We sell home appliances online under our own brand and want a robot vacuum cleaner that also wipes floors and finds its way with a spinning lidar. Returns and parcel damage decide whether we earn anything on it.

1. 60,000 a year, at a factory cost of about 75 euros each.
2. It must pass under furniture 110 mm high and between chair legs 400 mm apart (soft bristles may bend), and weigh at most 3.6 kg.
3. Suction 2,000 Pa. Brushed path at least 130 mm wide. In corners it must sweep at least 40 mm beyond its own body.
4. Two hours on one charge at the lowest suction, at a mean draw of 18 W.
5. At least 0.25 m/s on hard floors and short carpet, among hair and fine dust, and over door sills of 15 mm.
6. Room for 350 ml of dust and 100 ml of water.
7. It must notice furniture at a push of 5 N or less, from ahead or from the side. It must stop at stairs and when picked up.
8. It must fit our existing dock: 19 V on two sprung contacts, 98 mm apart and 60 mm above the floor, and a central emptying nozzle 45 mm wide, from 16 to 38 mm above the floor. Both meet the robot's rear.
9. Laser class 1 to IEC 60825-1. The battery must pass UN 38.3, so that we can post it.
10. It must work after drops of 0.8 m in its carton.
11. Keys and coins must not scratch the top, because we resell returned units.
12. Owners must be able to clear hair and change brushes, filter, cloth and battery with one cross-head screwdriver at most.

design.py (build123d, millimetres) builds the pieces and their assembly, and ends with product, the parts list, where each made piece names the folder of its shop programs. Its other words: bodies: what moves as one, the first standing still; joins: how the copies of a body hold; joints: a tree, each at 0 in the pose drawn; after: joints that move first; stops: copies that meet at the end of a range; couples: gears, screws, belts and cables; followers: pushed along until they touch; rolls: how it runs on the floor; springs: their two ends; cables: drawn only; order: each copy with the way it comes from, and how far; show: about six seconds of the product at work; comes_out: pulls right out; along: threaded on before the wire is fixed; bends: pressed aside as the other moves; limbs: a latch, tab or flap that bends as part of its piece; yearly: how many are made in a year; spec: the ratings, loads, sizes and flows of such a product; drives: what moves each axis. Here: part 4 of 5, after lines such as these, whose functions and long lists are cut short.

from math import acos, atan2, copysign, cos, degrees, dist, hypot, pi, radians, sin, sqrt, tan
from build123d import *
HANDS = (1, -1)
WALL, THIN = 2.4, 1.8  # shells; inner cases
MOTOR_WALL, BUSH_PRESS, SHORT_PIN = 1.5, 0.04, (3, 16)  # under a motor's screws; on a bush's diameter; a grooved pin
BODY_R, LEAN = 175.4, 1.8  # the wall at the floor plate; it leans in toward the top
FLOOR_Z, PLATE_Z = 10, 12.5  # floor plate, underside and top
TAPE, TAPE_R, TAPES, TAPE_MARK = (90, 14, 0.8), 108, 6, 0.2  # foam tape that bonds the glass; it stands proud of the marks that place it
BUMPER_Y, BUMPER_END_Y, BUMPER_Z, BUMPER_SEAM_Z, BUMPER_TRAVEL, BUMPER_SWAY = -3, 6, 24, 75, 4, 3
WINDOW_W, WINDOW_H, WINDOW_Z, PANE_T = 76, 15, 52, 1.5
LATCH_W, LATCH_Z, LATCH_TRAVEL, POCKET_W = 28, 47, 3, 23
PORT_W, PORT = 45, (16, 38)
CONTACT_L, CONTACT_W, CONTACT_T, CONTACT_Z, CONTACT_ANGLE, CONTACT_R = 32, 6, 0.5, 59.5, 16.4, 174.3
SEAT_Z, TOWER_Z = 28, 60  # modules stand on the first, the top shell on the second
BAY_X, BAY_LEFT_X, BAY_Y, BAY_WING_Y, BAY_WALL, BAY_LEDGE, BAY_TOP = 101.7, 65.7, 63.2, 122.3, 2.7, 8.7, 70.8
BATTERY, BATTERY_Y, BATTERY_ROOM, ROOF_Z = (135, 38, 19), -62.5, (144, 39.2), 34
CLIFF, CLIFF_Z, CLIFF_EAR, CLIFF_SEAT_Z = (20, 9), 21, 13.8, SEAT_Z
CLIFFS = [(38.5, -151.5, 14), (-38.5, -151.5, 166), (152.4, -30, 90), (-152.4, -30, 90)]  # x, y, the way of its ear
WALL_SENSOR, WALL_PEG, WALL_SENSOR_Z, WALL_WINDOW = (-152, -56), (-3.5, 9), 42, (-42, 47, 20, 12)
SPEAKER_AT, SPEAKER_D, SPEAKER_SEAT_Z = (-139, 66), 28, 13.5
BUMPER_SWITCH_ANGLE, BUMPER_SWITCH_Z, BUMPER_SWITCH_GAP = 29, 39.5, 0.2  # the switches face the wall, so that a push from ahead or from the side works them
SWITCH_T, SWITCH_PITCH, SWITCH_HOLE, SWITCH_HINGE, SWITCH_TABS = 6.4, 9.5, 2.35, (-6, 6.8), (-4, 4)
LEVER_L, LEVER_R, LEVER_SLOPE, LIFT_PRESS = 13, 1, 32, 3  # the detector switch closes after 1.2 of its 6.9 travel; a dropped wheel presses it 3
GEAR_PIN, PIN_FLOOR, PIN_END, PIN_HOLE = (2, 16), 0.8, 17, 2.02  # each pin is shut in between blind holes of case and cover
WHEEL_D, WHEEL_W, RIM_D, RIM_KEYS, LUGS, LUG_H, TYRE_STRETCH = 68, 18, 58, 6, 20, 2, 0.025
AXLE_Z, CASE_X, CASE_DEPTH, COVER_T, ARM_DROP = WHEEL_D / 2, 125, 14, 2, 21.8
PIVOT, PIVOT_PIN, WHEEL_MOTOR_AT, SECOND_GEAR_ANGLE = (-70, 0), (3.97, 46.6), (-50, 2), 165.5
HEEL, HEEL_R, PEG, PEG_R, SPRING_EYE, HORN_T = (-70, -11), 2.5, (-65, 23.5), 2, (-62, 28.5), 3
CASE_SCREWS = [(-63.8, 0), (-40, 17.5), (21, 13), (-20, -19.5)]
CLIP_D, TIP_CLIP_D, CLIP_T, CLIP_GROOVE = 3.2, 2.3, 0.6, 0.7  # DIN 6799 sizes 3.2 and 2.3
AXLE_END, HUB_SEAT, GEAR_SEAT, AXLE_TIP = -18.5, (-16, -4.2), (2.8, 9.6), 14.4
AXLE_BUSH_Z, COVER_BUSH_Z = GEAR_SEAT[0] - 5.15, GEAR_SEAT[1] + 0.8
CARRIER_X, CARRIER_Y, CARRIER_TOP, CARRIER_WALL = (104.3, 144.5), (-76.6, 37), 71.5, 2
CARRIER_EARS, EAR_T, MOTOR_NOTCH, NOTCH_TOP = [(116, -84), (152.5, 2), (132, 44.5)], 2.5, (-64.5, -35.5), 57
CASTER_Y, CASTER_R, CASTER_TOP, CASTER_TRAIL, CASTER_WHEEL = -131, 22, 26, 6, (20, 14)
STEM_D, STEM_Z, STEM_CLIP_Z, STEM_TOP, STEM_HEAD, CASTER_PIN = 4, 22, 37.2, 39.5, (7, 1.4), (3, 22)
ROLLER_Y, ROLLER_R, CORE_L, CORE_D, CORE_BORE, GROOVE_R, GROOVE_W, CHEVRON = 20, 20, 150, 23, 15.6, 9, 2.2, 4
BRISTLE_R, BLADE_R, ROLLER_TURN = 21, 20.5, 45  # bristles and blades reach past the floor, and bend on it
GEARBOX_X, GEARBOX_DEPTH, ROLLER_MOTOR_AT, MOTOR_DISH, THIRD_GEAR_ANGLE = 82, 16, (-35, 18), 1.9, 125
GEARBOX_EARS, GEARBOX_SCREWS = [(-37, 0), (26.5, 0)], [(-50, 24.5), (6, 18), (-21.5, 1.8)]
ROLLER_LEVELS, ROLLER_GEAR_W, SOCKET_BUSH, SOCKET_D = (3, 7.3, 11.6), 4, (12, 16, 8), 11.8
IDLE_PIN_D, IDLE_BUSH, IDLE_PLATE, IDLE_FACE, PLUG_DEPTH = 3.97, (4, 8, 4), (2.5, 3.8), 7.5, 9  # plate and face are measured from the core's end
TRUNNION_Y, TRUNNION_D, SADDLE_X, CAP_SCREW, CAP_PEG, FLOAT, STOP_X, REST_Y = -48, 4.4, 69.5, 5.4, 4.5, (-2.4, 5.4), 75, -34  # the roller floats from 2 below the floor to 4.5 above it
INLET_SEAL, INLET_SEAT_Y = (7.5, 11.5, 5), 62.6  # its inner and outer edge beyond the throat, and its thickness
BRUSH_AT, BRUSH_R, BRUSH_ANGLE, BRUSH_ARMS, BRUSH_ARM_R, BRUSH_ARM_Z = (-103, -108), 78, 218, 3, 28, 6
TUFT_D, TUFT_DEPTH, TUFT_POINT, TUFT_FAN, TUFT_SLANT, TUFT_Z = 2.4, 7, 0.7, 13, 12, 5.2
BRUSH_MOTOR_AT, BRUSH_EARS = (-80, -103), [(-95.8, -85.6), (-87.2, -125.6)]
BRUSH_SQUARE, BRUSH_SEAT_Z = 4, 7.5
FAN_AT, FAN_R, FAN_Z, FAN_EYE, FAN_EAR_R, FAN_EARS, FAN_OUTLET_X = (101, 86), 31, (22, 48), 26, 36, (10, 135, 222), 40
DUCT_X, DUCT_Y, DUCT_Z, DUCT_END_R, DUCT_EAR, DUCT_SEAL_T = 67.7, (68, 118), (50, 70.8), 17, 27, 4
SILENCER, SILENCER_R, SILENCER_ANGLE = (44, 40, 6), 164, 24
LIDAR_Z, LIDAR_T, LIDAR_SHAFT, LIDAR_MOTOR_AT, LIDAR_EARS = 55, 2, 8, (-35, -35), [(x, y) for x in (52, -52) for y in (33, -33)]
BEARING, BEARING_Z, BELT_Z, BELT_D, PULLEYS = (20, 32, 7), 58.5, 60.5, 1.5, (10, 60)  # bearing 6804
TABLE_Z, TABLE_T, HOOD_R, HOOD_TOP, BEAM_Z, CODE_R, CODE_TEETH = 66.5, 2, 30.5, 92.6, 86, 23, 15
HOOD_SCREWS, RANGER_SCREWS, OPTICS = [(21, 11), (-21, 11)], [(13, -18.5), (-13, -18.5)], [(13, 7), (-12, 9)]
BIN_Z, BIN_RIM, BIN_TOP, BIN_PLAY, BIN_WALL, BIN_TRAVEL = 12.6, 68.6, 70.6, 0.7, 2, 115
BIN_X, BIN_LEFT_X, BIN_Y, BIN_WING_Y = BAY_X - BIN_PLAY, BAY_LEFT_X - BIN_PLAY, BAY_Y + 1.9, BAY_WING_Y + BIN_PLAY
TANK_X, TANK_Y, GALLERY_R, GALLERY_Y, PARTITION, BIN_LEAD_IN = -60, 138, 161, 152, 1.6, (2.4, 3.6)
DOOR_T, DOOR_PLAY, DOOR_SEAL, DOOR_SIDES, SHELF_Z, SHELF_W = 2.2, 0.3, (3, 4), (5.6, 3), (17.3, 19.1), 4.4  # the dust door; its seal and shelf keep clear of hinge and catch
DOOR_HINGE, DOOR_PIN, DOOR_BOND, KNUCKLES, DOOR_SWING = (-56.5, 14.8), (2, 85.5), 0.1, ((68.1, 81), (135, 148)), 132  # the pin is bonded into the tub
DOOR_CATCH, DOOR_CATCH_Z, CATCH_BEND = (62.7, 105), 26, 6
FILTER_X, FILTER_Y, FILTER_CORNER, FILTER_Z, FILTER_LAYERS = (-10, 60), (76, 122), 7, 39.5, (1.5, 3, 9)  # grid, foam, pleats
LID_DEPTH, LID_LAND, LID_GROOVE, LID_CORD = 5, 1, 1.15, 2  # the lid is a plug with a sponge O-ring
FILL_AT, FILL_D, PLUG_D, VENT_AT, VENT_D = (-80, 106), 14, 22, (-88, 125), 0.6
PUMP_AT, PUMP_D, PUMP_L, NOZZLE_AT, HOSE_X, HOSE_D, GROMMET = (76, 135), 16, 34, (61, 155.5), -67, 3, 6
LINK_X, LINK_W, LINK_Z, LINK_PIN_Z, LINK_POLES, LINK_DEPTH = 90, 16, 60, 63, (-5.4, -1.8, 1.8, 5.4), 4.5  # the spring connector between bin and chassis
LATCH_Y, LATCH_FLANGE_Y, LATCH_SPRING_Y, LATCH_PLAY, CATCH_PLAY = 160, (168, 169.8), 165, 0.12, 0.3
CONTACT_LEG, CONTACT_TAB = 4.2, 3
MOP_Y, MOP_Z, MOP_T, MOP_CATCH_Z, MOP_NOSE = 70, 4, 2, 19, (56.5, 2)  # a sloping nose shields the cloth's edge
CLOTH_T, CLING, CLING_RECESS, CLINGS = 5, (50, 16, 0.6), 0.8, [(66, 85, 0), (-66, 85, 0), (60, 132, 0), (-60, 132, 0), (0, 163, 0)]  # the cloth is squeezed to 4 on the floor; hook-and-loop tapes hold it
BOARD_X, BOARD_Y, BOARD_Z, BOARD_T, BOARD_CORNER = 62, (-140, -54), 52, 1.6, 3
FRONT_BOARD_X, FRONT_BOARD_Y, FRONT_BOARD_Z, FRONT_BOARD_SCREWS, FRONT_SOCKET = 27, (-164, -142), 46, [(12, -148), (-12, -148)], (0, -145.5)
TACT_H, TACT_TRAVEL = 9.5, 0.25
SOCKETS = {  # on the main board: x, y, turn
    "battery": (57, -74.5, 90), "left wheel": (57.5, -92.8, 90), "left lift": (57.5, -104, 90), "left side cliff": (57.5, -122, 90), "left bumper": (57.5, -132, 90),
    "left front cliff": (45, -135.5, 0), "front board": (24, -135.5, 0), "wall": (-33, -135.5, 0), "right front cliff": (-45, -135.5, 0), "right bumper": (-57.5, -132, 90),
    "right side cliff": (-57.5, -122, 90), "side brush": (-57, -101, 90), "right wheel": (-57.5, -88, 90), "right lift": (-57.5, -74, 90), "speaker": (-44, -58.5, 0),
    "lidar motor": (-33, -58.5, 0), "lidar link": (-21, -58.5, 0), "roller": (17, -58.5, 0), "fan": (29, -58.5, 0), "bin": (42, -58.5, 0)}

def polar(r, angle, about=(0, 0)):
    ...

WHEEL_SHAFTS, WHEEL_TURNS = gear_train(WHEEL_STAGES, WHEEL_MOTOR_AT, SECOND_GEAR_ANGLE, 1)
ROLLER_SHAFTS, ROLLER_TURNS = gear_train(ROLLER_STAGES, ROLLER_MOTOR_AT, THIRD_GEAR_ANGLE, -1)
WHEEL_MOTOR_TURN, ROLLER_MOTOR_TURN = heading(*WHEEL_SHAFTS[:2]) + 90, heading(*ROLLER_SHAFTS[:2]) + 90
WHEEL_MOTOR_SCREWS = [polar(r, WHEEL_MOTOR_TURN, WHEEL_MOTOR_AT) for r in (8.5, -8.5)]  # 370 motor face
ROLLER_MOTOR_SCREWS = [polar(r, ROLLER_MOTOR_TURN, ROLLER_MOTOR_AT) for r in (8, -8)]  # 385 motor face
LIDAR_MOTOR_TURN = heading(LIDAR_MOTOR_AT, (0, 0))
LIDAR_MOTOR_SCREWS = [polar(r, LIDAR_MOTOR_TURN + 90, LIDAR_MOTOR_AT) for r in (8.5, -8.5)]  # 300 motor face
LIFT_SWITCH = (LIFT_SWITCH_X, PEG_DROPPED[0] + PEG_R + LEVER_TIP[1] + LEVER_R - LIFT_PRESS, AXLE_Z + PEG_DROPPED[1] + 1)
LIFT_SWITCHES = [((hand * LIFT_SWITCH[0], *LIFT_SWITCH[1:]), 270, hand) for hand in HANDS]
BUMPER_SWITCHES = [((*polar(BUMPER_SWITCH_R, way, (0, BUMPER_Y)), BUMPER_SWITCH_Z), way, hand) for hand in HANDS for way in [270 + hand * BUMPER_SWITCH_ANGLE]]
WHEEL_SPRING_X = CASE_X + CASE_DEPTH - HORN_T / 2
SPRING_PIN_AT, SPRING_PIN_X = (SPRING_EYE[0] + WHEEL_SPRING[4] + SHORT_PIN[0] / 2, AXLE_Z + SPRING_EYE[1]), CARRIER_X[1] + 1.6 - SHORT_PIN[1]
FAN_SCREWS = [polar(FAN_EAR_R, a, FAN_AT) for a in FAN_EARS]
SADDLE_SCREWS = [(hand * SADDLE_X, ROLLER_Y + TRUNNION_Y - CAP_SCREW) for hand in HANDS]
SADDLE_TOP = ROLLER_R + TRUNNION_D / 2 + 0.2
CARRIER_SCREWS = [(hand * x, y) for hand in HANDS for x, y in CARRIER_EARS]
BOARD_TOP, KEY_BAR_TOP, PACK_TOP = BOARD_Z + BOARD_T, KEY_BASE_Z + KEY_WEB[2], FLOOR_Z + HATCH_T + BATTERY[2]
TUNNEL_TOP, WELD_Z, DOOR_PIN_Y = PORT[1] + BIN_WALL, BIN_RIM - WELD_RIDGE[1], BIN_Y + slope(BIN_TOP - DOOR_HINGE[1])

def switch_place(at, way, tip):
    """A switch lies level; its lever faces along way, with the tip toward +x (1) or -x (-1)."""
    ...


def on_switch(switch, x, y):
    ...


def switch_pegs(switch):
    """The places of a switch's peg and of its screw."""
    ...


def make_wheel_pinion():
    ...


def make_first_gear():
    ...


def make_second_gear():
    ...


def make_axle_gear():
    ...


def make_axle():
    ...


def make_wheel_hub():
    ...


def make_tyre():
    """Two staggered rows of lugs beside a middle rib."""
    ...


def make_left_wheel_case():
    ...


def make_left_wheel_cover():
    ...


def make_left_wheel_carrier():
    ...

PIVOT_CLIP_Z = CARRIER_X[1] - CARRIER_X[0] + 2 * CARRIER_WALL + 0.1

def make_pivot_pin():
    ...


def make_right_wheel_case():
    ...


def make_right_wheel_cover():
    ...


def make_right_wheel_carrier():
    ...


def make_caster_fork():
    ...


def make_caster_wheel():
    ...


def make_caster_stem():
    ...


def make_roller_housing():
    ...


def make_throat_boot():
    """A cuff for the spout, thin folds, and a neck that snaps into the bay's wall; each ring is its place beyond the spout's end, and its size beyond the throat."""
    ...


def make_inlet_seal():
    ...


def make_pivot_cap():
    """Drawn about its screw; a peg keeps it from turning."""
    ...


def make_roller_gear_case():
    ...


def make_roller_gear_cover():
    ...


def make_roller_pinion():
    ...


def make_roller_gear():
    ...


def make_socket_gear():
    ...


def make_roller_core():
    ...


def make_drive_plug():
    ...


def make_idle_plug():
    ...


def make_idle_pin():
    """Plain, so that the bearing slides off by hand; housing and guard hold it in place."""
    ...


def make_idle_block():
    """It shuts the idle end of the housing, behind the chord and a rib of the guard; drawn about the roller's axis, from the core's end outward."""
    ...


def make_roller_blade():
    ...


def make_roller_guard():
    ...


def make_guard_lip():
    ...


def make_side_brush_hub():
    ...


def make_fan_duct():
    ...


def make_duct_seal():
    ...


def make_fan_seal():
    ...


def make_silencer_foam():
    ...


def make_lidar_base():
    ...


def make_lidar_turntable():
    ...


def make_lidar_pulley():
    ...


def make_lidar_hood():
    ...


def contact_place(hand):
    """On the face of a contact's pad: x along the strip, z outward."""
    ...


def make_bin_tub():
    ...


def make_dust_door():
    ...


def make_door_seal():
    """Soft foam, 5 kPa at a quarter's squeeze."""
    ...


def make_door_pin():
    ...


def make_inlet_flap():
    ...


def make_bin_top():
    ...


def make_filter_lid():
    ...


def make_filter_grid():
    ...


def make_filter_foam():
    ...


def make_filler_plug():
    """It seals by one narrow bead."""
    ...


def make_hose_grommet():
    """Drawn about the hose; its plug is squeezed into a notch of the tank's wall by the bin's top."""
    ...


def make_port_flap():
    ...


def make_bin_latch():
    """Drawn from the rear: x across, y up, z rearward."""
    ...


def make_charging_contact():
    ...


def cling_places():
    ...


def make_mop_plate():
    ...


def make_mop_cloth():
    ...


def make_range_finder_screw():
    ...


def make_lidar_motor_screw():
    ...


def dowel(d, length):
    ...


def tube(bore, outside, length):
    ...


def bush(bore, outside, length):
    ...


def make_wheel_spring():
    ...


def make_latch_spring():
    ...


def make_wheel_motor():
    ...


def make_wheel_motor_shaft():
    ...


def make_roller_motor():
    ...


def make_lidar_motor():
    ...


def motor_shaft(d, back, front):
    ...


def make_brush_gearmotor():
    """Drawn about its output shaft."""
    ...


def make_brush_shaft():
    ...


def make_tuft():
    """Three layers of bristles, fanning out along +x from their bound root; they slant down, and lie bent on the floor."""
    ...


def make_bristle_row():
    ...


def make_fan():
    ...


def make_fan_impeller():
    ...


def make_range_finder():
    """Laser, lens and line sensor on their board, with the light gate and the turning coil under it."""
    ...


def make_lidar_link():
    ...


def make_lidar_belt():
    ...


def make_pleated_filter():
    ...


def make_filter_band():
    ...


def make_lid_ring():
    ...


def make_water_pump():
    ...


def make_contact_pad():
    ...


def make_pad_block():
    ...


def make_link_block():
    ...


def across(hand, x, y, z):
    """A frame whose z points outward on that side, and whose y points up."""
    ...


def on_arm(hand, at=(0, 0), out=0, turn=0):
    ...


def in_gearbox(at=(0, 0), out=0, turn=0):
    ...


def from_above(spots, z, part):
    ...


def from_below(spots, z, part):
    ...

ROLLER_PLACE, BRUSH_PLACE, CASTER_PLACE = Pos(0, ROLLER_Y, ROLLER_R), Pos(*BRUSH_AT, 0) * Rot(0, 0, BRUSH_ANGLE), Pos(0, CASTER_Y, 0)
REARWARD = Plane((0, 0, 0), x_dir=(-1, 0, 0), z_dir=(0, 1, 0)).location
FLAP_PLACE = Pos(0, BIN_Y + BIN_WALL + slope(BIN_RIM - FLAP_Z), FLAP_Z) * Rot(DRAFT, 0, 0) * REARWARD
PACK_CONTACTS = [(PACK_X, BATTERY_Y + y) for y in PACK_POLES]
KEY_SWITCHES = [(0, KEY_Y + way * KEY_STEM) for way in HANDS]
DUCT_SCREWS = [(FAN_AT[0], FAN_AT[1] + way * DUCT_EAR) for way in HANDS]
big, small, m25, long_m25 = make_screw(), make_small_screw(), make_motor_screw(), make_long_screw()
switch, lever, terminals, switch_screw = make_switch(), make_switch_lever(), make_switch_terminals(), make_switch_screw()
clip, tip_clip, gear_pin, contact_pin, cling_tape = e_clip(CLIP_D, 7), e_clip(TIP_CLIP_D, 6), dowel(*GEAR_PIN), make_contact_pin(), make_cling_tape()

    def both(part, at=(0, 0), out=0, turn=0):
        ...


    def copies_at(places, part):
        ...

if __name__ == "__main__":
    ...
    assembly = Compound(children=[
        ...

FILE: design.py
        Pos() * make_left_wheel_carrier(),  # Left wheel carrier-1
        Pos() * make_right_wheel_carrier(),  # Right wheel carrier-1
        across(1, CASE_X, 0, AXLE_Z) * make_left_wheel_case(),  # Left wheel case-1
        across(-1, CASE_X, 0, AXLE_Z) * make_right_wheel_case(),  # Right wheel case-1
        across(1, CASE_X, 0, AXLE_Z) * make_left_wheel_cover(),  # Left wheel cover-1
        across(-1, CASE_X, 0, AXLE_Z) * make_right_wheel_cover(),  # Right wheel cover-1
        *copies_at([on_arm(hand, WHEEL_MOTOR_AT, 0, WHEEL_MOTOR_TURN + 90 - 90 * hand) for hand in HANDS], make_wheel_motor()),  # Wheel motor
        *both(make_wheel_motor_shaft(), WHEEL_MOTOR_AT, 0, WHEEL_TURNS[0]),  # Wheel motor shaft
        *both(make_wheel_pinion(), WHEEL_MOTOR_AT, 2.5, WHEEL_TURNS[0]),  # Wheel pinion
        *both(make_first_gear(), WHEEL_SHAFTS[1], 3, WHEEL_TURNS[1]),  # First gear
        *copies_at([on_arm(hand, WHEEL_SHAFTS[2], 13.3, WHEEL_TURNS[2]) * Rot(180, 0, 0) for hand in HANDS], make_second_gear()),  # Second gear
        *both(make_axle_gear(), out=GEAR_SEAT[0]),  # Axle gear
        *both(make_axle()),  # Axle
        *both(bush(5, 9, 5), out=AXLE_BUSH_Z),  # Axle bush
        *both(bush(3, 6, 4), out=COVER_BUSH_Z),  # Cover bush
        *both(make_wheel_hub()),  # Wheel hub
        *both(make_tyre(), out=-(WHEEL_W + 0.5) / 2),  # Tyre
        *both(clip, out=HUB_SEAT[0] - CLIP_T - 0.05),  # Axle clip
        *both(tip_clip, out=GEAR_SEAT[1] + 0.05),  # Gear clip
        *[on_arm(hand, at, PIN_FLOOR) * gear_pin for hand in HANDS for at in WHEEL_SHAFTS[1:3]],  # Gear pin
        *[on_arm(hand, at, MOTOR_WALL) * m25 for hand in HANDS for at in WHEEL_MOTOR_SCREWS],  # Motor screw
        *[on_arm(hand, at, CASE_DEPTH + COVER_T) * small for hand in HANDS for at in CASE_SCREWS],  # Case screw
        *copies_at([on_arm(hand, PIVOT, CARRIER_X[1] + CARRIER_WALL - CASE_X) * Rot(180, 0, 0) for hand in HANDS], make_pivot_pin()),  # Pivot pin
        *both(clip, PIVOT, CARRIER_X[1] + CARRIER_WALL - CASE_X - PIVOT_CLIP_Z - CLIP_T - 0.05),  # Pivot clip
        *copies_at([Pos(hand * WHEEL_SPRING_X, SPRING_EYE[0], AXLE_Z + SPRING_EYE[1]) * REARWARD for hand in HANDS], make_wheel_spring()),  # Wheel spring
        *copies_at([across(hand, SPRING_PIN_X, *SPRING_PIN_AT) for hand in HANDS], dowel(*SHORT_PIN)),  # Spring pin
        *[switch_place(*place) * switch for place in LIFT_SWITCHES],  # Lift switch
        *[switch_place(*place) * lever for place in LIFT_SWITCHES],  # Lift switch lever
        *[switch_place(*place) * terminals for place in LIFT_SWITCHES],  # Lift switch terminals
        *from_below([switch_pegs(place)[1] for place in LIFT_SWITCHES], LIFT_SWITCH[2] - SWITCH_T / 2, switch_screw),  # Switch screw
        *from_above(CARRIER_SCREWS, SEAT_Z + EAR_T, big),  # Carrier screw

        CASTER_PLACE * make_caster_fork(),  # Caster fork-1
        CASTER_PLACE * make_caster_stem(),  # Caster stem-1
        CASTER_PLACE * across(1, 0, CASTER_TRAIL, CASTER_WHEEL[0] / 2) * make_caster_wheel(),  # Caster wheel-1
        CASTER_PLACE * across(1, -CASTER_PIN[1] / 2, CASTER_TRAIL, CASTER_WHEEL[0] / 2) * dowel(*CASTER_PIN),  # Caster pin-1
        CASTER_PLACE * Pos(0, 0, STEM_CLIP_Z + 0.05) * clip,  # Caster clip-1

        ROLLER_PLACE * make_roller_housing(),  # Roller housing-1
        ROLLER_PLACE * REARWARD * make_throat_boot(),  # Throat boot-1
        ROLLER_PLACE * make_roller_guard(),  # Roller guard-1
        Pos(0, INLET_SEAT_Y, ROLLER_R) * REARWARD * make_inlet_seal(),  # Inlet seal-1
        ROLLER_PLACE * make_guard_lip(),  # Guard lip-1
        ROLLER_PLACE * Rot(ROLLER_TURN, 0, 0) * make_roller_core(),  # Roller core-1
        *copies_at([ROLLER_PLACE * Rot(ROLLER_TURN + turn, 0, 0) for turn in (0, 180)], make_bristle_row()),  # Bristle row
        *copies_at([ROLLER_PLACE * Rot(ROLLER_TURN + turn, 0, 0) for turn in (90, 270)], make_roller_blade()),  # Roller blade
        across(1, CORE_L / 2, ROLLER_Y, ROLLER_R) * make_drive_plug(),  # Drive plug-1
        across(-1, CORE_L / 2, ROLLER_Y, ROLLER_R) * make_idle_plug(),  # Idle plug-1
        across(-1, CORE_L / 2 - PLUG_DEPTH, ROLLER_Y, ROLLER_R) * make_idle_pin(),  # Idle pin-1
        across(-1, CORE_L / 2, ROLLER_Y, ROLLER_R) * make_idle_block(),  # Idle block-1
        across(-1, CORE_L / 2 + IDLE_PLATE[0], ROLLER_Y, ROLLER_R) * bush(*IDLE_BUSH),  # Idle bush-1
        in_gearbox() * make_roller_gear_case(),  # Roller gear case-1
        in_gearbox() * make_roller_gear_cover(),  # Roller gear cover-1
        in_gearbox(ROLLER_MOTOR_AT, -MOTOR_DISH, ROLLER_MOTOR_TURN) * make_roller_motor(),  # Roller motor-1
        in_gearbox(ROLLER_MOTOR_AT, -MOTOR_DISH) * motor_shaft(2.3, 2.9, 12),  # Roller motor shaft-1
        in_gearbox(ROLLER_MOTOR_AT, 2.5, ROLLER_TURNS[0]) * make_roller_pinion(),  # Roller pinion-1
        *copies_at([in_gearbox(ROLLER_SHAFTS[k + 1], ROLLER_LEVELS[k], ROLLER_TURNS[k + 1]) for k in (0, 1)], make_roller_gear()),  # Roller gear
        in_gearbox() * make_socket_gear(),  # Socket gear-1
        in_gearbox(out=ROLLER_LEVELS[2] - 12.6) * bush(*SOCKET_BUSH),  # Socket bush-1
        *[in_gearbox(at, PIN_FLOOR) * gear_pin for at in ROLLER_SHAFTS[1:3]],  # Gear pin
        *[in_gearbox(at, MOTOR_WALL - MOTOR_DISH) * m25 for at in ROLLER_MOTOR_SCREWS],  # Motor screw
        *[in_gearbox(at, GEARBOX_DEPTH + COVER_T) * small for at in GEARBOX_SCREWS],  # Case screw
        *[in_gearbox(at, 2) * small for at in GEARBOX_EARS],  # Case screw
        *from_above(SADDLE_SCREWS, SADDLE_TOP, make_pivot_cap()),  # Pivot cap
        *from_above(SADDLE_SCREWS, SADDLE_TOP + 2, big),  # Pivot screw

        Pos(*BRUSH_AT, 0) * make_brush_gearmotor(),  # Side brush gearmotor-1
        BRUSH_PLACE * make_brush_shaft(),  # Side brush shaft-1
        BRUSH_PLACE * make_side_brush_hub(),  # Side brush hub-1
        *copies_at([BRUSH_PLACE * Rot(0, 0, 360 * k / BRUSH_ARMS) * Pos(BRUSH_ARM_R, 0, TUFT_Z) for k in range(BRUSH_ARMS)], make_tuft()),  # Bristle tuft
        *from_below([BRUSH_AT], BRUSH_SEAT_Z - 1.5, long_m25),  # Brush screw
        *from_above(BRUSH_EARS, SEAT_Z + EAR_T, big),  # Gearmotor screw

        Pos(*FAN_AT, 0) * make_fan(),  # Fan-1
        Pos(*FAN_AT, 0) * make_fan_impeller(),  # Fan impeller-1
        Pos(*FAN_AT, DUCT_Z[0] - 3) * make_fan_seal(),  # Fan seal-1
        Pos() * make_fan_duct(),  # Fan duct-1
        across(1, DUCT_X - DUCT_SEAL_T, 0, 0) * make_duct_seal(),  # Duct seal-1
        Rot(0, 0, SILENCER_ANGLE) * across(1, SILENCER_R, 0, PLATE_Z + SILENCER[1] / 2) * make_silencer_foam(),  # Silencer foam-1
        *from_above(FAN_SCREWS, SEAT_Z + EAR_T, big),  # Fan screw
        *from_above(DUCT_SCREWS, DUCT_Z[0] + THIN, long_m25),  # Duct screw

        Pos() * make_lidar_base(),  # Lidar base-1
        Pos() * make_lidar_link(),  # Lidar link board-1
        Pos(0, 0, BEARING_Z) * tube(BEARING[0], 23.8, BEARING[2]),  # Lidar bearing inner ring-1
        Pos(0, 0, BEARING_Z) * tube(24.3, *BEARING[1:]),  # Lidar bearing outer ring-1
        Pos() * make_lidar_turntable(),  # Lidar turntable-1
        Pos() * make_range_finder(),  # Laser range finder-1
        Pos() * make_lidar_hood(),  # Lidar hood-1
        Pos(*LIDAR_MOTOR_AT, LIDAR_Z) * Rot(0, 0, LIDAR_MOTOR_TURN + 90) * make_lidar_motor(),  # Lidar motor-1
        Pos(*LIDAR_MOTOR_AT, LIDAR_Z) * motor_shaft(2, 2.1, LIDAR_SHAFT),  # Lidar motor shaft-1
        Pos(*LIDAR_MOTOR_AT, 0) * make_lidar_pulley(),  # Lidar pulley-1
        Pos(0, 0, BELT_Z) * make_lidar_belt(),  # Lidar belt-1
        *from_above(LIDAR_MOTOR_SCREWS, LIDAR_Z + LIDAR_T, make_lidar_motor_screw()),  # Lidar motor screw
        *from_below(RANGER_SCREWS, TABLE_Z, make_range_finder_screw()),  # Range finder screw
        *from_below(HOOD_SCREWS, TABLE_Z, small),  # Hood screw
        *from_below(LIDAR_EARS, LIDAR_Z, big),  # Lidar screw

        Pos() * make_bin_tub(),  # Bin tub-1
        Pos() * make_bin_top(),  # Bin top-1
        Pos() * make_dust_door(),  # Dust door-1
        Pos(0, 0, BIN_Z + DOOR_T) * make_door_seal(),  # Door seal-1
        Pos(DOOR_HINGE[0], DOOR_PIN_Y, DOOR_HINGE[1]) * REARWARD * make_door_pin(),  # Door pin-1
        FLAP_PLACE * make_inlet_flap(),  # Inlet flap-1
        Pos(0, 0, FILTER_Z) * make_filter_grid(),  # Filter grid-1
        Pos(0, 0, FILTER_Z + FILTER_LAYERS[0]) * make_filter_foam(),  # Filter foam-1
        Pos(0, 0, FILTER_Z + sum(FILTER_LAYERS[:2])) * make_pleated_filter(),  # Pleated filter-1
        Pos(0, 0, FILTER_Z + sum(FILTER_LAYERS[:2])) * make_filter_band(),  # Filter band-1
        Pos() * make_filter_lid(),  # Filter lid-1
        Pos(0, 0, BIN_RIM - LID_DEPTH / 2) * make_lid_ring(),  # Lid O-ring-1
        Pos(HOSE_X, TANK_Y, BIN_RIM - GROMMET / 2) * REARWARD * make_hose_grommet(),  # Hose grommet-1
        Pos(*FILL_AT, BIN_RIM - 0.2) * make_filler_plug(),  # Filler plug-1
        Pos(0, GALLERY_Y + PARTITION + 0.4, sum(PORT) / 2) * REARWARD * make_port_flap(),  # Port flap-1
        REARWARD * make_bin_latch(),  # Bin latch-1
        Pos(0, LATCH_SPRING_Y, TUNNEL_TOP) * make_latch_spring(),  # Latch spring-1
        *copies_at([contact_place(hand) for hand in HANDS], make_charging_contact()),  # Charging contact
        Pos(*PUMP_AT, BIN_Z + BIN_WALL) * make_water_pump(),  # Water pump-1
        Pos(LINK_X, BIN_WING_Y, LINK_Z) * make_pad_block(),  # Bin pad block-1
        *copies_at([Pos(LINK_X + x, BIN_WING_Y, LINK_PIN_Z) * REARWARD for x in LINK_POLES], make_contact_pad()),  # Contact pad
        Pos(LINK_X, BAY_WING_Y - LINK_DEPTH, LINK_Z) * make_link_block(),  # Bin connector-1
        *copies_at([Pos(LINK_X + x, BAY_WING_Y, LINK_PIN_Z) * REARWARD for x in LINK_POLES], contact_pin),  # Contact pin
        Pos() * make_mop_plate(),  # Mop plate-1
        Pos() * make_mop_cloth(),  # Mop cloth-1
        *[place * Pos(0, 0, MOP_Z + CLING_RECESS - CLING[2]) * cling_tape for place in cling_places()],  # Hook tape
        *[place * Pos(0, 0, MOP_Z + CLING_RECESS - 2 * CLING[2]) * cling_tape for place in cling_places()],  # Loop tape
    ])


# ---------------------------------------------------------------- product

X, Y, UP, DOWN, AHEAD = [1, 0, 0], [0, 1, 0], [0, 0, 1], [0, 0, -1], [0, -1, 0]
SIDES = [("left", 1, 1), ("right", 2, -1)]  # name, number of its copies, hand
KEYS = [("home", 1, 1), ("power", 2, -1)]
BLACK, SATIN, GREY, WHITE = "#151516 plastic", "#232325 plastic", "#4a4c50 plastic", "#eceae2 plastic"


def many(name, first, last):
    return [f"{name}-{k}" for k in range(first, last + 1)]


def nth(k, *names):
    return [f"{name}-{k}" for name in names]


def one(*names):
    return nth(1, *names)


def made(material, finish, *names, **more):
    return {name: {"folder": name.lower().replace(" ", "_"), "material": material, "finish": finish, **more} for name in names}


def bought(what, *names, **more):
    return {name: {"bought": what, **more} for name in names}


def tapped(d, pitch, spots, z0, z1):
    return [{"male": False, "d": d, "pitch": pitch, "from": [*at, z0], "to": [*at, z1]} for at in spots]


def put(copies, way=None, travel=30, **more):
    return {"put": copies, **({"from": way, "travel": travel} if way else {}), **more}


def group(name, *steps):
    return {"group": name, "steps": list(steps)}


def hinge(name, on, moves, at, axis=X, **more):
    return {"name": name, "type": "hinge", "on": on, "moves": moves, "at": list(at), "axis": axis, **more}


def arm_point(hand, at, out=0):
    return [hand * (CASE_X + out), at[0], AXLE_Z + at[1]]

def gearbox_point(at, out=0):
    return [GEARBOX_X + out, ROLLER_Y + at[0], ROLLER_R + at[1]]


def lever_hinge(name, switch):
    return hinge(name, "frame", name, on_switch(switch, *SWITCH_HINGE), [0, 0, switch[2]], range=[0, LEVER_SLOPE])


def wheel_module(side, k, hand):
    """The steps that build one wheel module."""
    out, inward, name = [hand, 0, 0], [-hand, 0, 0], side.capitalize()
    return [
        group(f"{side} axle", put(nth(k, "Axle")), put(nth(k, "Axle gear"), out), put(nth(k, "Gear clip"), AHEAD, 8)),
        group(f"{side} cover", put([f"{name} wheel cover-1"]), put(nth(k, "Cover bush"), inward)),
        group(f"{side} wheel", put(nth(k, "Wheel hub")), put(nth(k, "Tyre"), out)),
        group(f"{side} arm", put([f"{name} wheel case-1"]), put(nth(k, "Axle bush") + many("Gear pin", 2 * k - 1, 2 * k), out), put(nth(k, "Wheel motor", "Wheel motor shaft"), inward),
              put(many("Motor screw", 2 * k - 1, 2 * k), out), put(nth(k, "Wheel pinion"), out), put([f"@{side} axle"], out, 40), put(nth(k, "First gear"), out), put(nth(k, "Second gear"), out),
              put([f"@{side} cover"], out), put(many("Case screw", 4 * k - 3, 4 * k), out), put([f"@{side} wheel"], inward), put(nth(k, "Axle clip"), path=[[0, -3.6, 0], [-10 * hand, 0, 0]])),
        group(f"{side} module", put([f"{name} wheel carrier-1"]), put(nth(k, "Lift switch", "Lift switch lever", "Lift switch terminals"), DOWN, 50), put(nth(2 + k, "Switch screw"), DOWN, 50),
              put(nth(k, "Spring pin"), out), put([f"@{side} arm"], DOWN, 60), put(nth(k, "Pivot pin"), out, 55), put(nth(k, "Pivot clip"), AHEAD, 8), put(nth(k, "Wheel spring"), UP))]


WHEEL_MOTOR = "brushed DC motor 370, 14.4 V, 6000 rpm, 0.005 N m, with D shaft and Hall encoder"
ROLLER_MOTOR = "small brushed DC motor 385, 12 V, 9500 rpm"
LIDAR_MOTOR = "small brushed DC motor 300, 6 V, 5000 rpm"
BRUSH_MOTOR = "side brush gear motor 50:1, 14.4 V, 180 rpm, 0.04 N m"
FAN = "brushless fan motor with centrifugal impeller and driver, 14.4 V 27 W, 2000 Pa, 18000 rpm"
DETECTOR = "detector switch with sprung lever, 16 x 8, 30 V 0.1 A, 0.3 N, long overtravel, solder"
KEY_SWITCH = "tactile switch 6 x 6 x 9.5, surface mount, 1.6 N"
SPEAKER = "small loudspeaker 28 x 5, 8 ohm, 0.5 W"
LINK_PINS, LINK_PADS, PACK_PINS = "four-pole spring pin connector 2 A, 2 mm stroke", "four-pole contact pad block 2 A", "seven-pole spring pin connector 3 A"
PACK = "lithium-ion battery pack 14.4 V 2.6 Ah, 4 x 18650, with protection board and thermistor"
HEPA = "pleated HEPA filter element 68 x 44 x 9, with foam edge seal and pull tab"
HOOK_AND_LOOP = "hook-and-loop tape 16 wide, hook side self-adhesive"
STEEL, BRONZE, GILT = dict(material="steel", finish="steel"), dict(material="sintered bronze", finish="bronze"), dict(material="brass", finish="gold")

BEND, LANE_Z, PLUG_Z = 3.5, 66, BOARD_TOP + 2  # a lead's bend radius in diameters; leads cross under the deck, and end in their plugs
LOOP_Y = -7  # the lidar's leads run out to here and back, so that the top shell can be lifted and unplugged
RED, DARK, PALE, YELLOW, BLUE, GREEN = [f"{colour} plastic" for colour in ("red", "black", "white", "yellow", "blue", "green")]
THREE_CORES, SIX_CORES = (RED, DARK, PALE), (RED, DARK, BLUE, GREEN, YELLOW, PALE)


def lead(d, finish, *corners, on="frame", start=None):
    """A wire or hose that is bent round its corners; start names the body that carries its first end."""
    corners = [Vector(corner) for corner in corners]
    ways = [(b - a).normalized() for a, b in zip(corners, corners[1:])]
    points = [(corners[0], ways[0])]
    for corner, before, after in zip(corners[1:], ways, ways[1:]):
        run = BEND * d * tan(radians(before.get_angle(after) / 2))
        points += [(corner - before * run, before), (corner + after * run, after)]
    points.append((corners[-1], ways[-1]))
    return {"d": d, "finish": finish, "through": [[start if start and k < 2 else on, [round(v, 2) for v in at], [round(v, 3) for v in way]] for k, (at, way) in enumerate(points)]}


def loom(d, finishes, slant, *corners, **bodies):
    """Wires side by side, each shifted from the last along the slant; their ends lie level."""
    corners, wires = [Vector(corner) for corner in corners], []
    for k, finish in enumerate(finishes):
        shift = Vector(slant) * (0.75 * d * (k - (len(finishes) - 1) / 2))
        first, last = [end + shift - shift.project_to_line(end - corner) for end, corner in (corners[:2], corners[:-3:-1])]
        wires.append(lead(d, finish, first, *[corner + shift for corner in corners[1:-1]], last, **bodies))
    return wires


def plug(name, offset=0, z=LANE_Z):
    """The last two corners of a lead: down into a socket of the main board, offset along its row of pins."""
    x, y, turn = SOCKETS[name]
    at = polar(offset, turn, (x, y))
    return (*at, z), (*at, PLUG_Z)


def side_leads(side, hand):
    """Wheel motor with its encoder, the two cliff sensors, lift switch and bumper switch of one side."""
    def here(*corners):
        return [(hand * x, y, z) for x, y, z in corners]

    y, z = polar(8.6, WHEEL_MOTOR_TURN + 90, (WHEEL_MOTOR_AT[0], AXLE_Z + WHEEL_MOTOR_AT[1]))
    (lift_x, lift_y, lift_z), bump_z = LIFT_SWITCH, BUMPER_SWITCH_Z
    side_cliff, front_cliff = [polar(-4, turn, (x, y)) for x, y, turn in (CLIFFS[2], CLIFFS[0])]
    leads = [*loom(1, SIX_CORES, (hand, 1, 1), *here((87.2, y, z), (75, y, z), (75, SOCKETS[f"{side} wheel"][1], LANE_Z)), *plug(f"{side} wheel"), start=f"{side} arm"),
             *loom(0.9, THREE_CORES, (hand, -1, 1), *here((*side_cliff, CLIFF_SEAT_Z + 4.8), (148.3, -35, 40), (148.3, -40, 69), (148.3, -80.4, 69), (105, -84, 69), (75, -122, 69)),
                   *plug(f"{side} side cliff", z=69)),
             *loom(0.9, THREE_CORES, (hand, 1, 1), *here((*front_cliff, CLIFF_SEAT_Z + 4.8), (*front_cliff, 64)), *plug(f"{side} front cliff", z=64))]
    for way, finish, tab in zip(HANDS, (DARK, RED), SWITCH_TABS):
        x, y, z, lane = lift_x + tab, lift_y + 7.6, 47 + way, SOCKETS[f"{side} lift"][1] + way
        leads.append(lead(1, finish, *here((x, y, lift_z - 1.4), (x, y, z), (96, -42, z), (82 + way, -48, 62 + way), (82 + way, lane, 62 + way)), *plug(f"{side} lift", way, 62 + way)))
        x, y = on_switch(BUMPER_SWITCHES[0], tab, -7.6)[:2]
        leads.append(lead(1, finish, *here((x, y, bump_z + 1.4), (x, y, 63)), *plug(f"{side} bumper", -way, 63)))
    return leads


def motor_leads():
    """Two wires each to side brush, roller, lidar motor, loudspeaker and water pump."""
    leads = []
    for way, finish in ((1, RED), (-1, DARK)):
        x, y = BRUSH_MOTOR_AT[0], BRUSH_MOTOR_AT[1] + way * 11
        leads.append(lead(1.2, finish, (x, y, SEAT_Z + 31.8), (x, y, LANE_Z), *plug("side brush", 1.25 * way)))
        y, z = gearbox_point(polar(way * 9.2, ROLLER_MOTOR_TURN, ROLLER_MOTOR_AT))[1:]
        x = 25 + 1.5 * way
        leads.append(lead(1.5, finish, (37.5, y, z), (x, y, z), (x, -47, 42), (x, -47, LANE_Z), *plug("roller", 1.25 * way), start="roller housing"))
        (x, y), rise, z = polar(way * 8.1, LIDAR_MOTOR_TURN + 90, LIDAR_MOTOR_AT), (-38.5 - way, -51.8), 37 + way
        slack = [(x, LOOP_Y - way, z), (-52 + way, LOOP_Y - way, z), (-52 + way, rise[1], z)]
        leads.append(lead(1, finish, (x, y, LIDAR_Z - 14.6), (x, y, 35.6), *slack, (*rise, z), (*rise, 64), *plug("lidar motor", -0.75 * way, 64)))
        x, y = SPEAKER_AT[0] + 1.35 * way, SPEAKER_AT[1] - 8.9
        leads.append(lead(1, finish, (x, y, SPEAKER_SEAT_Z + 3.8), (x, y, 50), (-98.2, 51, 50 + way), (-98.2, 5, 56 + way), (-85, -30, 62 + way), (-64, -46, 64 + way), *plug("speaker", way, 64 + way)))
        x, y = LINK_X + LINK_POLES[2 if way > 0 else 3], PUMP_AT[1] - 3
        leads.append(lead(1, finish, (PUMP_AT[0] + PUMP_D / 2 - 0.8, y, 44 + way), (x, y, 44 + way), (x, y, LINK_PIN_Z), (x, BIN_WING_Y + LINK_DEPTH + 0.8, LINK_PIN_Z), on="bin"))
    return leads


def bin_leads():
    """From the charging contacts to their pads, and from the connector's pins to the main board; hoses from the tank to the pump, and on to the outlet over the mop."""
    left, right = [tuple((contact_place(hand) * Pos(CONTACT_TAB / 2 - CONTACT_L / 2, 0, -CONTACT_LEG)).position) for hand in HANDS]
    (x, y), nipple_z, top = PUMP_AT, BIN_Z + BIN_WALL + PUMP_L + 4.8, BIN_RIM - GROMMET / 2
    pads = [[(LINK_X + pole, depth, z) for depth, z in ((141, 60), (BIN_WING_Y + LINK_DEPTH + 0.8, LINK_PIN_Z))] for pole in LINK_POLES]
    leads = [lead(1.2, RED, left, (70, 152, 60), *pads[0], on="bin"),
             lead(1.2, DARK, right, (-30, 157, 56), (55, 157, 56), (73, 152, 57), *pads[1], on="bin"),
             lead(HOSE_D, "clear", (HOSE_X, 124, BIN_Z + 4), (HOSE_X, 124, top), (HOSE_X, 155.8, top), (-45, 157, top), (52, 158.5, top), (69, 152, top), (x, y + 4, top), (x, y + 4, nipple_z), on="bin"),
             lead(HOSE_D, "clear", (x, y - 4, nipple_z), (x, y - 4, top), (97.2, 134.5, top), (97.2, 134.5, 38), (*NOZZLE_AT, 26), (*NOZZLE_AT, BIN_Z + 0.2), on="bin")]
    for k, (pole, finish) in enumerate(zip(LINK_POLES, (RED, DARK, YELLOW, BLUE))):
        x, tail, z = LINK_X + pole, BAY_WING_Y - LINK_DEPTH - 0.8, 67 + 0.8 * k
        leads.append(lead(1.1, finish, (x, tail, LINK_PIN_Z), (x, tail - 4.2, LINK_PIN_Z), (121 + k, 99 + k, 62 + 1.2 * k), (121 + k, 56 - k, z), (67.5 + k, 45 - k, z), (67.5 + k, -48 - k, z), *plug("bin", 2 * k - 3, z)))
    return leads


# Rails
#   VBAT    14.4 V from the pack on three 3 A pins each way, 10 A fuse; 3.4 A in work, 8.7 A with every motor at its limit
#   DOCK    19 V through the bin's contacts; a MAX1873 charges the pack from it at 0.6 A, also when the pack has cut off
#   VMOT    VBAT behind a P-channel switch, 3.3 A in work; the power key, a lifted wheel or a reset opens it and so stops wheels, brushes and fan
#   LOGIC   DOCK, or VBAT behind the master switch, an AO3401 that the power key closes and the controller holds or lets go; it feeds the charger's chip and +5V
#   +5V     TPS54202, 2 A: lidar, pump, loudspeaker
#   +3V3    AMS1117, 0.5 A: controller, radio, gyroscope, encoders, infrared sensors, three lamps
# Loads, their drivers and leads
#   wheel motors 0.3 A, limited to 1.6 A   DRV8870 each; their Hall encoders go to the controller; six wires each
#   roller motor 0.9 A, cut at 3 A         CSD17307 with shunt and freewheel diode, pulsed down to 12 V; two wires
#   side brush 0.15 A, cut at 0.4 A        AO3400 with shunt and freewheel diode; two wires
#   lidar motor, pump                      AO3400 each with freewheel diode; two wires each, the pump's through the bin connector
#   fan 1.9 A                              its own driver; VMOT, ground, speed setting and tachometer
#   range finder                           no wire: the link board feeds it by a coil and reads it by light; three wires, their 5 V switched by an AO3401
#   cliff and wall sensors, front board    analogue inputs; three wires each, six to the board
#   bumper and lift switches               inputs with pull-ups; two wires each
#   loudspeaker                            PAM8302; two wires
CABLES = [
    *[lead(1.4, finish, (*at, PACK_TOP + BIN_PLAY + LINK_DEPTH + 0.8), (*at, 61.5), *plug("battery", 2.5 * k, 61.5)) for k, (at, finish) in enumerate(zip(PACK_CONTACTS, (RED,) * 3 + (PALE,) + (DARK,) * 3), -3)],
    *[wire for side, k, hand in SIDES for wire in side_leads(side, hand)],
    *motor_leads(),
    *bin_leads(),
    *loom(1.3, (RED, DARK, BLUE, YELLOW), (1, -1, 1), (FAN_AT[0] + 5, FAN_AT[1] - 14.6, 18.5), (108, 47.5, 18.5), (108, 47.5, 62), (63.3, 40, 64), (63.3, -47.5, 64), *plug("fan", z=64)),
    *loom(1, THREE_CORES, (1, -1, 1), (0, -23.8, LIDAR_Z - 3.5), (0, -36, 48), (0, -36, 34), (0, LOOP_Y, 34), (-15, LOOP_Y, 38), (-15, -50.5, 42), (-15, -50.5, 64), *plug("lidar link", z=64)),
    *loom(0.9, THREE_CORES, (-1, -1, 1), (-155, -45, WALL_SENSOR_Z + 9.8), (-150.5, -50, LANE_Z), (-148.4, -81, LANE_Z), (-105, -86.5, LANE_Z), (-68, -127, LANE_Z), (-45, -127, LANE_Z), *plug("wall")),
    *loom(0.9, SIX_CORES, (1, -1, 0.7), (*FRONT_SOCKET, FRONT_BOARD_Z + BOARD_T + 2), (*FRONT_SOCKET, 64), (SOCKETS["front board"][0], FRONT_SOCKET[1], 64), *plug("front board", z=64)),
]

product = {
    "name": "Robot vacuum cleaner with lidar",
    "yearly": 60000,
    "pieces": {  # the tops of shell, bumper, keys and turret cover get a clear hard coat
        **made("ABS", SATIN, "Chassis", "Top shell", "Bumper", "Bumper strip", "Key", "Battery cover", "Bin tub", "Bin top", "Dust door", "Filter lid", "Bin latch", "Mop plate"),
        **made("ABS", BLACK, "Left wheel carrier", "Right wheel carrier", "Wheel hub", "Roller housing", "Roller gear case", "Roller gear cover", "Fan duct", "Sensor shroud"),
        **made("ABS", GREY, "Roller guard", "Roller core", "Idle plug", "Filter grid"),
        **made("PC-ABS", BLACK, "Turret cover", "Lidar base", "Lidar turntable", "Lidar hood"),
        **made("PC", "#050508 plastic", "Front window"),
        **made("PC", "clear", "Light guide"),
        **made("PA6-GF30", GREY, "Left wheel case", "Right wheel case", "Left wheel cover", "Right wheel cover", "Axle gear", "Drive plug"),
        **made("PA6", BLACK, "Caster fork", "Side brush hub"),
        **made("PA6", WHITE, "First gear"),
        **made("acetal (POM)", WHITE, "Wheel pinion", "Second gear", "Roller gear", "Socket gear", "Idle block", "Pivot cap", "Lidar pulley"),
        **made("acetal (POM)", GREY, "Caster wheel"),
        **made("rubber NR", "black rubber", "Tyre", "Roller blade"),
        **made("rubber EPDM", "black rubber", "Guard lip", "Port flap", "Inlet flap", "Hose grommet"),
        **made("silicone", "grey rubber", "Filler plug", "Throat boot"),
        **made("foam", "#303030 foam", "Glass tape", "Battery pad", "Inlet seal", "Door seal", "Fan seal", "Duct seal", "Silencer foam", "Filter foam"),
        **made("felt", "#b4c4cc felt", "Mop cloth"),
        **made("sintered bronze", "bronze", "Roller pinion"),
        **made("free-cutting steel 11SMnPb30", "blackened steel", "Axle"),
        **made("cold-heading steel C10C", "zinc steel", "Caster stem", "Pivot pin", "Idle pin"),
        **made("mild steel S235", "zinc steel", "Counterweight"),
        **made("spring steel", "zinc steel", "Door pin"),
        **made("spring steel", "steel", "Wheel spring", "Bumper spring", "Latch spring"),
        **made("aluminium 5052-H32", "#2b2b30 anodised aluminium", "Turret cap"),
        **made("brass C260", "nickel", "Charging contact", set=True),
        **made("FR4", "green", "Main board", "Front sensor board"),
        **bought("toughened glass 2.5 mm, printed black from behind", "Glass top", material="glass", finish="#111113 gloss paint", grams=470),
        **bought("TAPPING 2.9x9.5", "Shell screw", "Turret screw", "Battery screw", "Board screw", "Carrier screw", "Pivot screw", "Gearmotor screw", "Fan screw", "Lidar screw"),
        **bought("TAPPING 2.2x13", "Switch screw"),
        **bought("TAPPING 2.2x9.5", "Bumper screw", "Case screw", "Hood screw", "Key screw", "Sensor screw"),
        **bought("ISO7045 M2.5x4", "Motor screw"),  # every machine screw carries a locking patch
        **bought("ISO7045 M2.5x5", "Range finder screw"),
        **bought("ISO7045 M2.5x8", "Brush screw", "Duct screw"),
        **bought("ISO7045 M2x4", "Lidar motor screw"),
        **bought("ISO7045 M4x10", "Weight screw"),
        **bought("ISO2338 2x16", "Gear pin"),
        **bought("ISO2338 3x22", "Caster pin"),
        **bought("grooved pin ISO 8741 3 x 16, half-length grooves", "Spring pin", grams=0.9, **STEEL),
        **bought("DIN6799 3.2", "Axle clip", "Caster clip", "Pivot clip"),
        **bought("DIN6799 2.3", "Gear clip"),
        **bought("O-ring 66 x 2, closed-cell EPDM sponge", "Lid O-ring", material="foam", finish="#303030 foam", grams=0.3),
        **bought(HOOK_AND_LOOP, "Hook tape", "Loop tape", material="fabric", finish="black fabric", grams=0.25),
        **bought("BEARING 6804", "Lidar bearing inner ring", "Lidar bearing outer ring"),
        **bought("sintered bronze bush 5 x 9 x 5", "Axle bush", grams=1.45, **BRONZE),
        **bought("sintered bronze bush 3 x 6 x 4", "Cover bush", grams=0.6, **BRONZE),
        **bought("sintered bronze bush 4 x 8 x 4", "Idle bush", grams=1, **BRONZE),
        **bought("sintered bronze bush 12 x 16 x 8", "Socket bush", grams=4.7, **BRONZE),
        **bought(WHEEL_MOTOR, "Wheel motor", material="steel", finish="zinc steel", grams=56, threads=tapped(2.5, 0.45, [(8.5, 0), (-8.5, 0)], 0, -3)),
        **bought(WHEEL_MOTOR, "Wheel motor shaft", material="steel", finish="steel", grams=3),
        **bought(ROLLER_MOTOR, "Roller motor", material="steel", finish="zinc steel", grams=75, threads=tapped(2.5, 0.45, [(8, 0), (-8, 0)], 0, -3)),
        **bought(ROLLER_MOTOR, "Roller motor shaft", material="steel", finish="steel", grams=0.48),
        **bought(LIDAR_MOTOR, "Lidar motor", material="steel", finish="zinc steel", grams=21.6, threads=tapped(2, 0.4, [(8.5, 0), (-8.5, 0)], 0, -3)),
        **bought(LIDAR_MOTOR, "Lidar motor shaft", material="steel", finish="steel", grams=0.24),
        **bought(BRUSH_MOTOR, "Side brush gearmotor", material="steel", finish=GREY, grams=68),
        **bought(BRUSH_MOTOR, "Side brush shaft", material="steel", finish="steel", grams=5, threads=tapped(2.5, 0.45, [(0, 0)], BRUSH_SEAT_Z, BRUSH_SEAT_Z + 7.5)),
        **bought(FAN, "Fan", material="pbt", finish=WHITE, grams=105, threads=tapped(2.5, 0.45, [(0, DUCT_EAR), (0, -DUCT_EAR)], FAN_Z[1], FAN_Z[1] - 4.8)),
        **bought(FAN, "Fan impeller", material="pbt", finish=GREY, grams=18),
        **bought(DETECTOR, "Bumper switch", "Lift switch", material="pbt", finish="black plastic", grams=1.1),
        **bought(DETECTOR, "Bumper switch terminals", "Lift switch terminals", material="brass", finish="silver-plated", grams=0.16),
        **bought(DETECTOR, "Bumper switch lever", "Lift switch lever", material="pom", finish="white plastic", grams=0.2),
        **bought(KEY_SWITCH, "Key switch", material="pa6", finish="black plastic", grams=0.25),
        **bought(KEY_SWITCH, "Key switch button", material="pom", finish="grey plastic", grams=0.09),
        **bought(PACK, "Battery", material="pvc", finish="#2f9e44 plastic", grams=200),
        **bought(PACK, "Battery terminal", grams=0.04, **GILT),
        **bought(PACK_PINS, "Battery connector", material="pbt", finish="black plastic", grams=0.8),
        **bought(PACK_PINS, "Battery pin", grams=0.11, **GILT),
        **bought("infrared reflective sensor module 3.3 V, in its holder", "Cliff sensor", material="pc", finish=BLACK, grams=4),
        **bought("infrared distance sensor module 3.3 V", "Wall sensor", material="pc", finish=BLACK, grams=4),
        **bought(SPEAKER, "Loudspeaker basket", material="zinc steel", finish="zinc steel", grams=5.2),
        **bought(SPEAKER, "Loudspeaker cone", material="paper or polyester film", finish="black", grams=0.16, flexible=True),
        **bought(SPEAKER, "Loudspeaker gasket", material="grey board", finish="grey", grams=0.08),
        **bought(SPEAKER, "Loudspeaker terminals", material="epoxy board with solder pads", finish="green", grams=0.03),
        **bought("triangulating laser range finder module 5 V 1 W, class 1, with coil and light gate", "Laser range finder", material="pc", finish=BLACK, grams=32,
                 threads=tapped(2.5, 0.45, RANGER_SCREWS, TABLE_Z + TABLE_T, TABLE_Z + TABLE_T + 4)),
        **bought("inductive power and optical data link module 5 V 1.5 W", "Lidar link board", material="FR4", finish="green", grams=12),
        **bought("round drive belt 1.5 mm, endless, 210 long", "Lidar belt", material="polyurethane", finish="#e8641e plastic", grams=0.45, flexible=True),
        **bought("nylon bristle tuft", "Bristle tuft", material="pa6", finish="#55534f plastic", grams=0.6, flexible=True),
        **bought("nylon bristle strip", "Bristle row", material="pa6", finish=BLACK, grams=2.5, flexible=True),
        **bought(HEPA, "Pleated filter", material="paper", finish="white", grams=8),
        **bought(HEPA, "Filter band", material="foam", finish="#303030 foam", grams=0.2),
        **bought("micro diaphragm water pump 5 V 0.5 W, with anti-siphon valve", "Water pump", material="pbt", finish=WHITE, grams=16),
        **bought(LINK_PADS, "Bin pad block", material="pbt", finish="black plastic", grams=0.8),
        **bought(LINK_PADS, "Contact pad", grams=0.12, **GILT),
        **bought(LINK_PINS, "Bin connector", material="pbt", finish="black plastic", grams=0.8),
        **bought(LINK_PINS, "Contact pin", grams=0.11, **GILT),
    },
    "bodies": {
        "frame": ["Chassis-1"],
        "bumper": one("Bumper", "Front window", "Bumper strip") + many("Bumper screw", 1, 6),
        **{name: copies for side, k, hand in SIDES for name, copies in {
            f"{side} arm": one(f"{side.capitalize()} wheel case", f"{side.capitalize()} wheel cover") + nth(k, "Wheel motor", "Axle bush", "Cover bush")
            + many("Gear pin", 2 * k - 1, 2 * k) + many("Motor screw", 2 * k - 1, 2 * k) + many("Case screw", 4 * k - 3, 4 * k),
            f"{side} wheel": nth(k, "Axle", "Axle gear", "Wheel hub", "Tyre", "Axle clip", "Gear clip"),
            f"{side} second gear": nth(k, "Second gear"),
            f"{side} first gear": nth(k, "First gear"),
            f"{side} rotor": nth(k, "Wheel motor shaft", "Wheel pinion"),
            f"{side} lift lever": nth(k, "Lift switch lever"),
            f"{side} bumper lever": nth(k, "Bumper switch lever")}.items()},
        **{f"{name} button": nth(k, "Key switch button") for name, k, way in KEYS},
        "caster": one("Caster fork", "Caster stem", "Caster pin", "Caster clip"),
        "caster wheel": one("Caster wheel"),
        "roller housing": one("Roller housing", "Roller guard", "Guard lip", "Idle block", "Idle bush", "Roller gear case", "Roller gear cover", "Roller motor", "Socket bush")
        + many("Gear pin", 5, 6) + many("Motor screw", 5, 6) + many("Case screw", 9, 13),
        "roller": one("Roller core", "Drive plug", "Idle plug", "Idle pin", "Socket gear") + many("Bristle row", 1, 2) + many("Roller blade", 1, 2),
        "roller second gear": ["Roller gear-2"],
        "roller first gear": ["Roller gear-1"],
        "roller rotor": one("Roller motor shaft", "Roller pinion"),
        "side brush": one("Side brush shaft", "Side brush hub", "Brush screw") + many("Bristle tuft", 1, BRUSH_ARMS),
        "impeller": one("Fan impeller"),
        "lidar head": one("Lidar turntable", "Lidar bearing outer ring", "Laser range finder", "Lidar hood") + many("Range finder screw", 1, 2) + many("Hood screw", 1, 2),
        "lidar rotor": one("Lidar motor shaft", "Lidar pulley"),
        "bin": one("Bin tub", "Bin top", "Filter grid", "Filter foam", "Pleated filter", "Filter band", "Filter lid", "Lid O-ring", "Filler plug", "Hose grommet")
        + one("Port flap", "Inlet flap", "Door pin", "Latch spring", "Water pump", "Bin pad block") + many("Charging contact", 1, 2) + many("Contact pad", 1, 4),
        "latch": one("Bin latch"),
        "dust door": one("Dust door", "Door seal"),
    },
    "joins": [
        *[[a + "-1", b + "-1", how] for a, b, how in (
            ("Turret cap", "Turret cover", "glue"), ("Front window", "Bumper", "glue"), ("Battery pad", "Chassis", "glue"), ("Loudspeaker gasket", "Chassis", "glue"),
            ("Caster stem", "Caster fork", "press"), ("Caster pin", "Caster fork", "snap"), ("Light guide", "Top shell", "glue"), ("Door pin", "Bin tub", "glue"), ("Door seal", "Dust door", "glue"),
            ("Throat boot", "Chassis", "snap"), ("Inlet seal", "Chassis", "glue"), ("Battery connector", "Chassis", "glue"), ("Hose grommet", "Bin tub", "glue"),
            ("Roller guard", "Roller housing", "snap"), ("Guard lip", "Roller guard", "glue"), ("Drive plug", "Roller core", "press"),
            ("Idle plug", "Roller core", "press"), ("Idle pin", "Idle plug", "press"), ("Idle bush", "Idle block", "press"), ("Socket bush", "Roller gear case", "press"),
            ("Roller pinion", "Roller motor shaft", "press"), ("Fan seal", "Fan duct", "glue"), ("Duct seal", "Fan duct", "glue"), ("Silencer foam", "Chassis", "glue"),
            ("Lidar link board", "Lidar base", "glue"), ("Lidar bearing inner ring", "Lidar base", "glue"), ("Lidar bearing outer ring", "Lidar turntable", "glue"), ("Lidar pulley", "Lidar motor shaft", "press"),
            ("Bin top", "Bin tub", "weld"), ("Water pump", "Bin tub", "glue"), ("Bin pad block", "Bin tub", "glue"), ("Bin connector", "Chassis", "glue"), ("Mop plate", "Chassis", "snap"))],
        *[one(*pair) + ["press"] for pair in (("Lid O-ring", "Filter lid"), ("Lid O-ring", "Bin top"), ("Filler plug", "Bin top"))],  # squeezed rubber, pulled out by hand
        *[nth(k, "Tyre", "Wheel hub") + ["press"] for k in (1, 2)],  # stretched over the rim and its keys
        *[[contact, "Bin tub-1", "stake"] for contact in many("Charging contact", 1, 2)],  # their tabs are folded over behind the wall
        ["Port flap-1", "Bin tub-1", "glue"],  # along its top edge only: the fan draws it shut, and an emptying dock draws it open
        ["Inlet flap-1", "Bin tub-1", "glue"],  # along its top edge only
        *[join for k in range(1, len(CLINGS) + 1) for join in ([f"Hook tape-{k}", "Mop plate-1", "glue"], [f"Loop tape-{k}", "Mop cloth-1", "sew"])],  # the cloth pulls off for washing
        *[join for side, k, hand in SIDES for name in [side.capitalize() + " wheel"] for join in (
            [f"Axle bush-{k}", f"{name} case-1", "press"], [f"Cover bush-{k}", f"{name} cover-1", "press"],
            [f"Spring pin-{k}", f"{name} carrier-1", "press"], nth(k, "Wheel pinion", "Wheel motor shaft") + ["press"],
            nth(k, "Axle gear", "Axle") + ["press"], [f"Bristle row-{k}", "Roller core-1", "glue"], [f"Roller blade-{k}", "Roller core-1", "glue"], [f"Key switch-{k}", "Main board-1", "solder"])],
        *[[tape, face, "glue"] for tape in many("Glass tape", 1, TAPES) for face in one("Top shell", "Glass top")],
        *[[tuft, "Side brush hub-1", "glue"] for tuft in many("Bristle tuft", 1, BRUSH_ARMS)],
    ],
    "joints": [
        *[joint for side, k, hand in SIDES for joint in (
            hinge(f"{side} arm", "frame", f"{side} arm", arm_point(hand, PIVOT), [-1, 0, 0], range=[0, ARM_DROP], lifted=True, holds_by="load"),
            hinge(f"{side} wheel", f"{side} arm", f"{side} wheel", arm_point(hand, (0, 0))),
            *[hinge(f"{side} {name}", f"{side} arm", f"{side} {name}", arm_point(hand, WHEEL_SHAFTS[n], 6)) for n, name in ((2, "second gear"), (1, "first gear"), (0, "rotor"))],
            lever_hinge(f"{side} lift lever", LIFT_SWITCHES[k - 1]), lever_hinge(f"{side} bumper lever", BUMPER_SWITCHES[k - 1]))],
        *[{"name": f"{name} button", "type": "slide", "on": "frame", "moves": f"{name} button", "at": [*KEY_SWITCHES[k - 1], BOARD_TOP + TACT_H], "axis": DOWN, "range": [0, TACT_TRAVEL]} for name, k, way in KEYS],
        hinge("caster swivel", "frame", "caster", (0, CASTER_Y, ROOF_Z), UP),
        hinge("caster wheel", "caster", "caster wheel", (0, CASTER_Y + CASTER_TRAIL, CASTER_WHEEL[0] / 2)),
        hinge("roller float", "frame", "roller housing", (0, ROLLER_Y + TRUNNION_Y, ROLLER_R), range=list(FLOAT), lifted=True, holds_by="load"),
        hinge("roller", "roller housing", "roller", (0, ROLLER_Y, ROLLER_R)),
        *[hinge(f"roller {name}", "roller housing", f"roller {name}", gearbox_point(ROLLER_SHAFTS[n], 6)) for n, name in ((2, "second gear"), (1, "first gear"), (0, "rotor"))],
        hinge("side brush", "frame", "side brush", (*BRUSH_AT, 20), UP),
        hinge("fan", "frame", "impeller", (*FAN_AT, FAN_Z[0]), UP),
        hinge("lidar", "frame", "lidar head", (0, 0, BELT_Z), UP),
        hinge("lidar rotor", "frame", "lidar rotor", (*LIDAR_MOTOR_AT, BELT_Z), UP),
        {"name": "bumper", "type": "slide", "on": "frame", "moves": "bumper", "at": [0, -BODY_R, WINDOW_Z], "axis": Y, "range": [0, BUMPER_TRAVEL]},  # it also sways and turns in its vees
        {"name": "bin", "type": "slide", "on": "frame", "moves": "bin", "at": [0, GALLERY_Y, PORT[1]], "axis": Y, "range": [0, BIN_TRAVEL], "comes_out": True, "after": {"latch": LATCH_TRAVEL}},
        {"name": "latch", "type": "slide", "on": "bin", "moves": "latch", "at": [0, LATCH_SPRING_Y, CONTACT_Z], "axis": DOWN, "range": [0, LATCH_TRAVEL]},
        hinge("dust door", "bin", "dust door", (DOOR_HINGE[0], DOOR_CATCH[1], DOOR_HINGE[1]), Y, range=[0, DOOR_SWING], lifted=True, holds_by=one("Dust door", "Bin tub"),
              after={"latch": LATCH_TRAVEL, "bin": BIN_TRAVEL, "door catch": CATCH_BEND}),
    ],
